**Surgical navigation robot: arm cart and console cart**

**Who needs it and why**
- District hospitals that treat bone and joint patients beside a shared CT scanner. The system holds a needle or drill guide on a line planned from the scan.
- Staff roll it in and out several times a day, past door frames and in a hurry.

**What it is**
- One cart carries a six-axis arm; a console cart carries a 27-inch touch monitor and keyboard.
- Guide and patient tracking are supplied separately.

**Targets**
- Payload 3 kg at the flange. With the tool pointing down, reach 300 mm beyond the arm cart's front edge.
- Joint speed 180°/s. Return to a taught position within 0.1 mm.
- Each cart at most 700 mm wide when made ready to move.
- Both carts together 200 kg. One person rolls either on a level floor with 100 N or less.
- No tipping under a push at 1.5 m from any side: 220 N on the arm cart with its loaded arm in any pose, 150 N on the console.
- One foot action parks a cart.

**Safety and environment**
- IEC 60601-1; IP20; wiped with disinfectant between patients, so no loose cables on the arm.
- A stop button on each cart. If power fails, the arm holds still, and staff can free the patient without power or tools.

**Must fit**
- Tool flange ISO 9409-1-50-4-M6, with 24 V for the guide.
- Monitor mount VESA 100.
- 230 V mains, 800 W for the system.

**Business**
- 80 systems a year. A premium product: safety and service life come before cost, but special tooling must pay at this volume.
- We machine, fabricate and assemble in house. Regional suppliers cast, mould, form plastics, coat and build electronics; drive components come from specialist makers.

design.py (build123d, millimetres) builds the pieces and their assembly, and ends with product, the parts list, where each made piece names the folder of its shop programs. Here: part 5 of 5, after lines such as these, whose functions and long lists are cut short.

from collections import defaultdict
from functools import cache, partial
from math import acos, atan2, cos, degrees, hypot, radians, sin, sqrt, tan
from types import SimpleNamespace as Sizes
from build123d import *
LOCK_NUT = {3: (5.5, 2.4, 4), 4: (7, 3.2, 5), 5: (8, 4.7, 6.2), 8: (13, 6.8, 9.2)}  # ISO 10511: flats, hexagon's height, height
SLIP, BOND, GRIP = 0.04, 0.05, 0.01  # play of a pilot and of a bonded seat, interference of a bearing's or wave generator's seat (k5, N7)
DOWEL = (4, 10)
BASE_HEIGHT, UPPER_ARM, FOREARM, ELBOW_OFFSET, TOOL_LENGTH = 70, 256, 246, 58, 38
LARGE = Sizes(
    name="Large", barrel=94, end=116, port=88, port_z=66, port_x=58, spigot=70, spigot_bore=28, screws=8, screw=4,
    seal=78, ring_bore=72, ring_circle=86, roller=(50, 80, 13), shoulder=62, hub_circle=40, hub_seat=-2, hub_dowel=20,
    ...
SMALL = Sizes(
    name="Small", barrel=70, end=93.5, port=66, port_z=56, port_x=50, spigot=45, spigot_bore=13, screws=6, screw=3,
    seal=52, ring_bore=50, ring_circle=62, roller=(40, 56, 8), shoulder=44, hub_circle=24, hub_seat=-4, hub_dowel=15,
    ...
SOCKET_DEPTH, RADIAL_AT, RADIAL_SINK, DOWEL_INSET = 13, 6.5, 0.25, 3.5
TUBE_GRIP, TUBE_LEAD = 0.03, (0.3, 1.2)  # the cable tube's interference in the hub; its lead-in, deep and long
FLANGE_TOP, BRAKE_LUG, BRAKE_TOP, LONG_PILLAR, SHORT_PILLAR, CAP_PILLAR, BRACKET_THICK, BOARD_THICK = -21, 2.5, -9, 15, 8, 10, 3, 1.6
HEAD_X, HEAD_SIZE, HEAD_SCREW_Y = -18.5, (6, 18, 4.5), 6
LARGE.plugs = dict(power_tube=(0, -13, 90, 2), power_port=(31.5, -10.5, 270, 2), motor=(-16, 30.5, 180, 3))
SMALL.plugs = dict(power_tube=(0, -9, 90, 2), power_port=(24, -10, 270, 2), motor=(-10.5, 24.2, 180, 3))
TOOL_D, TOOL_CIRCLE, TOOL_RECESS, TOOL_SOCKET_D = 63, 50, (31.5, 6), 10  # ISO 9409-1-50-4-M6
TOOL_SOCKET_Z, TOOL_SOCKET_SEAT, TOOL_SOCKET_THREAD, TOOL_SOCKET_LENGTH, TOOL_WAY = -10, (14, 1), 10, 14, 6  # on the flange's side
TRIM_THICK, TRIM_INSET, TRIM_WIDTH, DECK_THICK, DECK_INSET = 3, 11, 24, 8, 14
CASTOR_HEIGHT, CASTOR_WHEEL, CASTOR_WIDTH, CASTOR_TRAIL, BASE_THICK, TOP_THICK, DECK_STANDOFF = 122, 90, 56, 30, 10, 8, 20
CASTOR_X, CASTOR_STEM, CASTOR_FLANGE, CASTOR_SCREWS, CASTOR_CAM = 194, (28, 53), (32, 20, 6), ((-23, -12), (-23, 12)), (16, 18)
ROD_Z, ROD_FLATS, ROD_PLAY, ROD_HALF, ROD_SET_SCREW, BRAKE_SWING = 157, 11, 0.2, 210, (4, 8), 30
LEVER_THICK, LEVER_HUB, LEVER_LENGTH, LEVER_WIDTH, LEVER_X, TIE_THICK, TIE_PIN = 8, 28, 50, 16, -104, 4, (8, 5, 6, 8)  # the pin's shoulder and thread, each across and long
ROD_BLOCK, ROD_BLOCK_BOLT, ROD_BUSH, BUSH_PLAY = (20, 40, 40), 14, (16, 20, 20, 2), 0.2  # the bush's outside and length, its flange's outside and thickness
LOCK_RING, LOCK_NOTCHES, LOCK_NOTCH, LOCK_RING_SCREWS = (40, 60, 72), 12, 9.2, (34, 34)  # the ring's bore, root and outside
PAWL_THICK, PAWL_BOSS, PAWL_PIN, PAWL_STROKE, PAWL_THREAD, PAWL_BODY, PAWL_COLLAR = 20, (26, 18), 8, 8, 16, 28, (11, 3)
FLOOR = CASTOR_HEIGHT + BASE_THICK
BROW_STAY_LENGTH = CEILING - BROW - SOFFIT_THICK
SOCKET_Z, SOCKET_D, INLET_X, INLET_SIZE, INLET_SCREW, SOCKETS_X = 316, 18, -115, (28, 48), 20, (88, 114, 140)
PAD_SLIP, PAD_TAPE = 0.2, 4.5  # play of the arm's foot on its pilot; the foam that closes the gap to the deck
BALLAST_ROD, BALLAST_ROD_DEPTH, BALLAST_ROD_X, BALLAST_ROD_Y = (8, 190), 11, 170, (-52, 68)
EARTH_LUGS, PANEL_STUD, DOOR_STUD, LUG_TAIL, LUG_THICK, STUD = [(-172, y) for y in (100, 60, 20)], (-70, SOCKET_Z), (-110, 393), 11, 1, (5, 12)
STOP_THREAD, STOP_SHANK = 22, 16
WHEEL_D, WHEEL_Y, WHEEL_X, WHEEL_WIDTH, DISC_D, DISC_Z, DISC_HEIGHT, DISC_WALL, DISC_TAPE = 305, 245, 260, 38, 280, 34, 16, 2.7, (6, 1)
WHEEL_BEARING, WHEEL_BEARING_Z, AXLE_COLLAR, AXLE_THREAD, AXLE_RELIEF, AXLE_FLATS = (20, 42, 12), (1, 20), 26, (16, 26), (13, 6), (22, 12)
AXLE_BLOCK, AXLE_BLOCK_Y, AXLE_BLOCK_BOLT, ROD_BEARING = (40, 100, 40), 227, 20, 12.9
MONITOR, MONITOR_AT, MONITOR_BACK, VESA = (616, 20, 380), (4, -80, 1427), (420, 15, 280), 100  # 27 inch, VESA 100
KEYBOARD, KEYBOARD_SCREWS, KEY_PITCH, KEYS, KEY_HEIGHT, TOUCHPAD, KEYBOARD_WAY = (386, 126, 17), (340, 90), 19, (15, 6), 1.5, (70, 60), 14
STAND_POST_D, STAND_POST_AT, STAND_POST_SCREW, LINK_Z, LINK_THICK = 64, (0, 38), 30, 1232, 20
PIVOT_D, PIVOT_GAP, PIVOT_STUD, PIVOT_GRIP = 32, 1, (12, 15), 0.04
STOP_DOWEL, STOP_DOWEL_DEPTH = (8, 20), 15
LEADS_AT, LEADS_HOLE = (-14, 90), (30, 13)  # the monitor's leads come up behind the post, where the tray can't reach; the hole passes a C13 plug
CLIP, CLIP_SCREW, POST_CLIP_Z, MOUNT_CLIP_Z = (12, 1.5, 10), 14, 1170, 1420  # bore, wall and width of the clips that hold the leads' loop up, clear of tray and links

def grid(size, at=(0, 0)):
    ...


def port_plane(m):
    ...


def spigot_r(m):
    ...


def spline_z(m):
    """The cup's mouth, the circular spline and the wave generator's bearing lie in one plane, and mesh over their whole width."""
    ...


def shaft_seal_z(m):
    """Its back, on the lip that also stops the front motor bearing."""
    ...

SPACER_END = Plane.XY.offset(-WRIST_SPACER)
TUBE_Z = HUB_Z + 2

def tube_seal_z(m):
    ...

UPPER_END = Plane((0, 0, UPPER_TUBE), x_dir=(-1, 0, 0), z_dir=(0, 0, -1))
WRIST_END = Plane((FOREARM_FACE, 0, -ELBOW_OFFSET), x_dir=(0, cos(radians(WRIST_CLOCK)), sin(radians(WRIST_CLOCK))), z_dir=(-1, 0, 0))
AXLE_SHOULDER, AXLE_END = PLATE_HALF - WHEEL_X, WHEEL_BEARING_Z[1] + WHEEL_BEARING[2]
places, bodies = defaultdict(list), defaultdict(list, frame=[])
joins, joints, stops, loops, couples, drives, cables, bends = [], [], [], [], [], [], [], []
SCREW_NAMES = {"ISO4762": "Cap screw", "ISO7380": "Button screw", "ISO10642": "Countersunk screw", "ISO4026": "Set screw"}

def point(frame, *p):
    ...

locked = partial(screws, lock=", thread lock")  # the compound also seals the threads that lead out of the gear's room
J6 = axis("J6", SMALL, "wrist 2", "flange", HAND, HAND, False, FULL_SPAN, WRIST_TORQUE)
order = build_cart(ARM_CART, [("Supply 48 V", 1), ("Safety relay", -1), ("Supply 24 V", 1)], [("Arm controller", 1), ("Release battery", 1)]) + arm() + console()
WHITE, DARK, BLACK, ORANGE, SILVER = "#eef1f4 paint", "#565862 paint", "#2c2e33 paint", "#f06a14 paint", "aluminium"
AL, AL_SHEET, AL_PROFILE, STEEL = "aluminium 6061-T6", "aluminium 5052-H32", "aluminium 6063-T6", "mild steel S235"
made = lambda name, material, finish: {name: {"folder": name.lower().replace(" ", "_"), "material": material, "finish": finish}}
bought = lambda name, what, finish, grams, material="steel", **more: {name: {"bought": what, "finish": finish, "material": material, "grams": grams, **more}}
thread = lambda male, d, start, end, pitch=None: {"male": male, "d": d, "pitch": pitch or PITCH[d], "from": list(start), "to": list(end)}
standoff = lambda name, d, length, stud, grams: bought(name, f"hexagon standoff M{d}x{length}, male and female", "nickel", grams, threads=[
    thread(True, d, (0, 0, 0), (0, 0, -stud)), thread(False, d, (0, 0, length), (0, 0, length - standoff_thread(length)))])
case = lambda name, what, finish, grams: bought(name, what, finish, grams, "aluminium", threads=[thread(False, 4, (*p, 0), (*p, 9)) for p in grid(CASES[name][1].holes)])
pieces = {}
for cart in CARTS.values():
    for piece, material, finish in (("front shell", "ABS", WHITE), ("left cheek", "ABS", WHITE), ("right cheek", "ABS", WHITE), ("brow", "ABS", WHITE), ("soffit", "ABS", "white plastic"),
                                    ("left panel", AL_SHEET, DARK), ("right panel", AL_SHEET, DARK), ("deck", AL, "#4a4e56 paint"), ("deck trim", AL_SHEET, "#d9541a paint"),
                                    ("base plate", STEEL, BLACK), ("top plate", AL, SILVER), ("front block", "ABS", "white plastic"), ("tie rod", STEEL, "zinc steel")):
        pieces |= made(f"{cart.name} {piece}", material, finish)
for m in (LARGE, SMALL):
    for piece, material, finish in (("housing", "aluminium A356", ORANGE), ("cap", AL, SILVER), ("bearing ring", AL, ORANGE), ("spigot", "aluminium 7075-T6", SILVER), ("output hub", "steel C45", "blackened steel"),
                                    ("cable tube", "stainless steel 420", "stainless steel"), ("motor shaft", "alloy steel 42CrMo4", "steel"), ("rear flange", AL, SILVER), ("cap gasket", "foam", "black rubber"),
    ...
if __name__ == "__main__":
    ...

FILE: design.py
    for name, material, finish in (
            ("Arm base", AL, SILVER), ("Upper arm", AL, SILVER), ("Forearm", "aluminium A356", SILVER), ("Long spigot", "aluminium 7075-T6", SILVER), ("Tool flange", AL, SILVER), ("Encoder bracket", AL, SILVER),
            ("Orange strip", "acrylic", "#e2581c plastic"), ("Foot bezel", AL_SHEET, SILVER), ("Cheek boss", "ABS", "white plastic"), ("Handle", AL, WHITE), ("Upright", AL_PROFILE, SILVER), ("Shelf", "galvanised steel DX51D", "zinc steel"),
            ("Rear door", AL_SHEET, DARK), ("Connector panel", "steel DC01", DARK), ("Ballast", STEEL, BLACK), ("Post foot", STEEL, BLACK), ("Arm post", STEEL, BLACK), ("Arm mounting plate", STEEL, BLACK),
            ("Wide ballast", STEEL, BLACK), ("Side ballast", STEEL, BLACK),
            ("Axle block", AL, SILVER), ("Rod block", STEEL, "zinc steel"), ("Stub axle", "steel C45", "blackened steel"), ("Wheel disc", "ABS", WHITE), ("Keyboard tray", AL, BLACK), ("Stand column", AL_PROFILE, BLACK),
            ("Stand post", AL, SILVER), ("Lower bracket link", AL, SILVER), ("Upper bracket link", AL, BLACK), ("Monitor mount", AL, BLACK), ("Column cap", AL, BLACK), ("Monitor head", AL, BLACK),
            ("Flange cover", "silicone", "light grey rubber"), ("Release pad", "silicone", "#f06a14 rubber"), ("Seam strip", "ABS", "white plastic"), ("Post collar", STEEL, BLACK), ("Pedal bar", AL, "#9c1a24 paint"), ("Pedal arm", STEEL, "zinc steel"),
            ("Brake rod", "steel C45", "zinc steel"), ("Wheel brake rod", "steel C45", "zinc steel"), ("Brake lever", STEEL, "zinc steel"), ("Pawl", STEEL, "zinc steel"), ("Lock ring", STEEL, "zinc steel")):
        pieces |= made(name, material, finish)
    pieces["Stub axle"]["threads"] = [thread(True, AXLE_THREAD[0], (0, 0, AXLE_SHOULDER - AXLE_RELIEF[1]), (0, 0, AXLE_SHOULDER - AXLE_THREAD[1]))]
    pieces["Axle block"]["threads"] = [thread(False, AXLE_THREAD[0], *((s * AXLE_BLOCK[0] / 2, WHEEL_Y - AXLE_BLOCK_Y, WHEEL_D / 2 - FLOOR) for s in (1, -1)))]
    pieces |= {f"Bearing {size} {race}": {"bought": f"BEARING {size}"} for size in ("6804", "6802", "6004") for race in ("inner", "outer")}
    pieces |= {name: {"bought": f"{standard} {name.split()[2].strip(',')}"} for standard, word in SCREW_NAMES.items() for name in places if name.startswith(word)}
    pieces |= {f"Lock nut M{d}": {"bought": f"ISO10511 M{d}"} for d in LOCK_NUT}
    pieces |= {"Dowel": {"bought": "ISO2338 {}x{}".format(*DOWEL)}, "Stop dowel": {"bought": "ISO2338 {}x{}".format(*STOP_DOWEL)}, "Insert M4": {"bought": "INSERT M4x8"}, "Earth stud": {"bought": "STUD M{}x{}".format(*STUD)}}
    pieces["Ballast rod, thread lock"] = {"bought": "ROD M{}x{}".format(*BALLAST_ROD)}
    castor = f"twin-wheel swivel castor {CASTOR_WHEEL} mm with central total-lock brake, stem {CASTOR_STEM[0]}, cam for hexagon {ROD_FLATS}, 100 kg"
    wheel, monitor = f"wheel {WHEEL_D}x{WHEEL_WIDTH} with polyurethane tyre and four M4 inserts for a brake ring", "medical touch monitor 27 inch with USB hub, 230 V 45 W, VESA 100"
    pivot = f"friction pivot {PIVOT_D}x{LINK_THICK} (torque hinge), 5 N m, for a tilting moment of 80 N m"
    pawl = f"spring plunger M{PAWL_THREAD}x1.5 with thread lock, hardened indexing pin {PAWL_PIN}, stroke {PAWL_STROKE}, 8 to 26 N"
    on_panel = dict(threads=[thread(True, SOCKET_D, (0, 0, 0), (0, 0, -12))])
    for entry in (
            standoff("Long pillar", 3, LONG_PILLAR, 8, 3), standoff("Short pillar", 3, SHORT_PILLAR, 6, 1.5), standoff("Cap pillar", 3, CAP_PILLAR, 6, 2),
            standoff("Deck standoff", 4, DECK_STANDOFF, 4, 6), standoff("Brow stay", 4, BROW_STAY_LENGTH, 6, 7),
            bought("Motor encoder head", "inductive encoder scanner, full circle, 17 bit, 3.3 V", "green", 2.5, "plastic", threads=[thread(False, 2, *((HEAD_X, s * HEAD_SCREW_Y, z) for z in (0, HEAD_SIZE[2]))) for s in (-1, 1)]),
            bought("Output encoder head", "absolute inductive encoder scanner, full circle, 20 bit, 3.3 V", "green", 2.5, "plastic"),
            bought("Tool socket", "M8 panel socket, 4 pins, keyed, 24 V 3 A, thread M10x1, with its lead", "nickel", 6, "brass", threads=[thread(True, TOOL_SOCKET_D, (0, 0, 0), (0, 0, TOOL_SOCKET_THREAD))]),
            bought("Base connector", "M16x1.5 bulkhead connector, keyed, two contacts 48 V 20 A and four 2 A, with its lead", "nickel", 30, "brass", threads=[thread(True, 16, (0, 0, 0), (0, 0, -16))]),
            bought("Grommet", "split cable grommet 16x10", "black rubber", 2, "rubber"), bought("Large grommet", "split cable grommet {}x{}".format(*LEADS_HOLE), "black rubber", 6, "rubber"),
            bought("Mounting plate tape", f"self-adhesive EPDM foam tape {DECK_THICK}x{PAD_TAPE}", "black rubber", 3, "foam"),
            bought("Disc tape", "double-sided acrylic foam tape {}x{}".format(*DISC_TAPE), "grey plastic", 4, "foam"),
            bought("Emergency stop button", "emergency stop button 22 mm for panels to 10 mm, 2 NC contacts, 24 V 3 A", "#9c1a24 plastic", 55, "plastic", threads=[thread(True, STOP_THREAD, (0, 0, 0), (0, 0, -STOP_SHANK))]),
            bought("Stop button nut", "panel nut M22x1.5", "nickel", 5, "brass", threads=[thread(False, STOP_THREAD, (0, 0, 0), (0, 0, -3))]),
            bought("Mains inlet", "IEC 60320 C14 inlet with switch, two fuses and medical filter, 250 V 6 A", "black plastic", 110, "plastic"),
            bought("Panel socket", "keyed push-pull panel socket M18 (link, network or foot switch)", "nickel", 25, "brass", **on_panel),
            bought("Brake release button", "sealed hold-to-run push button M18 with guard collar, 2 NO contacts, 24 V 3 A", "#e0c020 plastic", 25, "brass", **on_panel),
            bought("Power button", "sealed push button M18 with guard collar, 1 NO contact, 24 V 3 A", "nickel", 25, "brass", **on_panel),
            bought("Socket nut", "panel nut M18x1", "nickel", 4, "brass", threads=[thread(False, SOCKET_D, (0, 0, 0), (0, 0, -3))]),
            bought("Fan", "fan 120x25 with filter, 12 V 2 W", "black plastic", 150, "plastic"),
            bought("Isolation transformer", "medical isolation transformer 230 V 1000 VA with thermal fuse", "dark grey paint", 8600),
            bought("Earth lug", "ring terminal M5 for the earth wire", "tin", 1, "copper"),
            case("Supply 48 V", "medical power supply 48 V 1000 W", "aluminium", 1900), case("Supply 24 V", "medical power supply 24 V 120 W", "aluminium", 750),
            case("Safety relay", "two-channel safety relay with two contactors, each 2 NO and 2 NC, and a braking resistor 0.2 ohm, 24 V coil, 48 V 25 A", "#e0c020 paint", 800),
            case("Release battery", "DC backup unit 24 V 5 A with charger, fuse and lead battery 24 V 2 Ah", "dark grey paint", 2100),
            case("Arm controller", "arm controller with CAN master, watchdog, braking shunt, power limit and 15 A slow fuse, 48 V, and electronic fuses on its logic (1 A) and brake (2 A) outputs", "dark grey paint", 3500),
            case("Backup battery", "uninterruptible power supply 230 V 500 VA, battery 12 V 9 Ah", "black paint", 5500), case("Planning computer", "medical computer 230 V 200 W", "dark grey paint", 3500),
            bought("Castor stem", castor, "zinc steel", 280, threads=[thread(False, 6, (*p, CASTOR_HEIGHT), (*p, CASTOR_HEIGHT - CASTOR_FLANGE[2])) for p in CASTOR_SCREWS]),
            bought("Shoulder screw, thread lock", "shoulder screw {}x{}, M{}".format(*TIE_PIN), "blackened steel", 9, threads=[thread(True, TIE_PIN[2], (0, 0, 0), (0, 0, -TIE_PIN[3]))]),
            bought("Pivot spindle", pivot, "zinc steel", 60, threads=[thread(True, PIVOT_STUD[0], (0, 0, -PIVOT_GAP), (0, 0, -PIVOT_GAP - PIVOT_STUD[1]))]), bought("Pivot sleeve", pivot, "zinc steel", 75),
            bought("Keyboard", "sealed medical keyboard with touchpad, USB-C, 5 V 0.1 A, IP65", "#3a3d46 plastic", 900, "plastic", threads=[thread(False, 4, (*p, 0), (*p, 9)) for p in grid(KEYBOARD_SCREWS)]),
            bought("Pawl plunger", pawl, "blackened steel", 36, threads=[thread(True, PAWL_THREAD, (0, 0, -PAWL_BOSS[1]), (0, 0, 0))]), bought("Pawl pin", pawl, "steel", 10),
            bought("Rod bush", f"flanged bush {ROD_BUSH[0]}x{ROD_BUSH[1]} with hexagon bore {ROD_FLATS}", "bronze", 14, "sintered bronze"),
            bought("Cable clip", f"nylon P-clip {CLIP[0]} for M4", "black plastic", 1.5, "PA6"),
            bought("Castor cam", castor, "zinc steel", 13), bought("Castor body", castor, "#25272b plastic", 220, "PA6"),
            bought("Castor wheels", castor, "#1f2124 plastic", 300, "PA6"), bought("Castor cap", castor, "#e4e6ec plastic", 12, "PA6"),
            bought("Wheel", wheel, "light grey plastic", 750, "PA6", threads=[thread(False, 4, (*p, WHEEL_BEARING_Z[0]), (*p, WHEEL_BEARING_Z[0] + 10)) for p in grid(LOCK_RING_SCREWS)]),
            bought("Tyre", wheel, "#3a3d42 plastic", 420, "polyurethane"), bought("Washer M8", "washer DIN 9021 M8", "zinc steel", 6),
            bought("Monitor", monitor, "#1c1d21 plastic", 6100, "plastic", threads=[thread(False, 4, (x, MONITOR[1] + MONITOR_BACK[1], z), (x, MONITOR[1] + MONITOR_BACK[1] - 10, z)) for x, z in grid((VESA, VESA))])):
        pieces |= entry

    # Sockets are bored H7 and spigots turned h6 (the forearm's is milled, js8), each on its drawn size: a transition fit, whose loosest pair the screws still draw tight
    link_fit = lambda plane, r, size: {"at": list(plane.from_local_coords((0, r, -SOCKET_DEPTH + 2))), "size": size, "ra": 0.8}
    socket = lambda m, plane: link_fit(plane, m.spigot / 2, "H7")
    spigot = lambda m, plane=Plane.XY, size="h6": link_fit(plane, spigot_r(m), size)
    fits = {"Arm base": [socket(LARGE, Plane.XY.offset(BASE_HEIGHT))], "Upper arm": [spigot(LARGE), spigot(LARGE, UPPER_END)],
                 "Forearm": [socket(LARGE, Plane.XY), spigot(SMALL, WRIST_END, "js8")], "Long spigot": [spigot(SMALL, SPACER_END)]}
    for m in (LARGE, SMALL):
        fits |= {f"{m.name} housing": [socket(m, port_plane(m))], f"{m.name} spigot": [spigot(m)]}
        # The wave generator's seat is ground with both journals, and runs true to them within 0.005; both seal lands are plunge ground
        fits |= {f"{m.name} motor shaft": [{"at": [0, (m.shaft_end + GRIP) / 2, sum(spline_z(m)) / 2], "size": "h5", "ra": 0.4}],
                      f"{m.name} shaft collar": [{"at": [0, m.collar / 2, shaft_seal_z(m) - 2], "size": "h6", "ra": 0.4}],
                      f"{m.name} cable tube": [{"at": [0, m.tube / 2, tube_seal_z(m)], "size": "h5", "ra": 0.4}],
                      f"{m.name} output hub": [{"at": [0, (m.tube - TUBE_GRIP) / 2, TUBE_Z + 3], "size": "H7", "ra": 0.8}]}

    product = {
        "name": "Surgical navigation robot: six-axis arm cart and console cart",
        "yearly": 80,
        "pieces": pieces,
        "bodies": bodies,
        "joins": joins,
        "joints": joints,
        "stops": stops,
        "loops": loops,
        "couples": couples,
        "bends": bends,
        "drives": drives,
        "tools": [{"on": "Tool flange-1", "at": point(J6.output, 0, 0, -TOOL_LENGTH), "payload_kg": 3}],
        # Supply rails
        #   230 V, 6 A: each cart's fused inlet feeds its isolation transformer; the inlet's earth goes to a lug on the base plate.
        #   From there a green lead each goes to connector panel and door; uprights, side panels, post and deck are bolted on bare metal.
        #   Console, 230 V, 1.5 A: transformer to backup battery, from there to computer and monitor. The computer feeds both fans (12 V), the monitor's video and USB leads, and through its hub the keyboard.
        #   The power button (yellow) starts and shuts down the computer, and the backup battery, its master outlet unloaded, then switches off.
        #   48 V, 21 A: 48 V supply, contactors of the safety relay, arm controller with its braking shunt and a 15 A slow fuse, base connector, then red and black from drive board to drive board.
        #     To J3: 1.5 mm2 and XT30 plugs, 15 A lasting and 30 A peak. Without the arm controller's limit of 310 W, or 6.5 A, J2 at peak torque and top speed would take 10.7 A, and all six at rated torque and top speed 17.4 A, for the 2 s that their ranges last.
        #     From J3 on: a 7.5 A fuse in the lead, 0.5 mm2 and Nano-Fit plugs, 8 A. The wrist takes 2.6 A at rated torque, each of its joints 3 A at peak.
        #   24 V, 5 A: 24 V supply to safety relay and release battery, from there to the arm controller, which feeds both fans (12 V) and the two 24 V rails of the arm.
        #     Logic, 0.9 A, behind an electronic fuse of 1 A: stays on after a stop or a mains failure, so the encoders keep counting. On each board it gives 12 V, 0.3 A and 3.3 V, 0.25 A; on J6's also the tool socket, behind a 0.3 A fuse.
        #     Brakes, 1.6 A, behind an electronic fuse of 2 A: through the second pole of both contactors; no motor can feed it.
        # Each motor hangs on its board's three half bridges (black; large: 0.75 mm2 and an MR30 plug, 15 A, for 7.5 A rated and 12 A peak; small: Nano-Fit, 8 A, for 1.8 and 3.6 A),
        # each brake between the brake rail and the board's low-side switch (yellow), both scanners on its SPI plugs (grey).
        # The green lead carries both 24 V rails and the CAN pair from the arm controller through all six boards. The tool socket (grey) has 24 V and two protected inputs of J6's board, and neither 48 V nor CAN.
        # All stop buttons reach the safety relay in two channels (yellow), the arm cart's second in series with its first, the console's through the third socket of each cart; the controller's watchdog does too.
        # The relay opens the 48 V rail and the brake rail, so the brakes close whatever the boards do.
        # The contactors' break contacts then short the arm's 48 V pair through 0.2 ohm, so a motor that is driven backward brakes itself through its bridge's diodes, with no processor at work.
        # To free a patient, a thumb presses the pad on the barrel of the joint that is to give, while the other hand holds the arm. That lifts this one brake by hand, with no supply, lead or firmware;
        #   it shuts when the pad is let go. Left to itself with 3 kg, J2 sinks at under 20 degrees a second; J1 swings the arm aside and carries no weight.
        # With the electronics sound, all joints can also be guided at once after a mains failure: one contact of the brake release button feeds the brake rail from the release battery, the other tells the controller.
        #   A joint's brake then lifts only while its two encoders show a hand forcing it, and shuts when it runs away or the button is let go.
        # The other sockets (blue) take the data link, the network at the console and the foot switch at the arm cart; these outside cables are unplugged, and left out.
        "cables": cables,
        "order": order,
        "tolerances": {name: {"features": features} for name, features in fits.items()},
        "show": [{"move": {"J1": -100, "J2": 20, "J3": 130, "J4": 60, "J5": -30}, "seconds": 2},
                 {"move": {"J2": 50, "J3": 145, "J4": 105, "J5": -70, "J6": -90}, "seconds": 1.5},
                 {"move": {"J6": 100}, "seconds": 1.2},
                 {"move": {"J1": 0, "J2": 0, "J3": 0, "J4": 0, "J5": 0, "J6": 0}, "seconds": 2}],
        "beside": ["Console base plate-1"],  # the console is a second cart on its own wheels
        "spec": {"grams": 200000, "volts": 230, "watts": 800, "ip": 20, "mates": [["Monitor mount-1", "VESA 100"], ["Tool flange-1", "PCD 50"]]},
    }
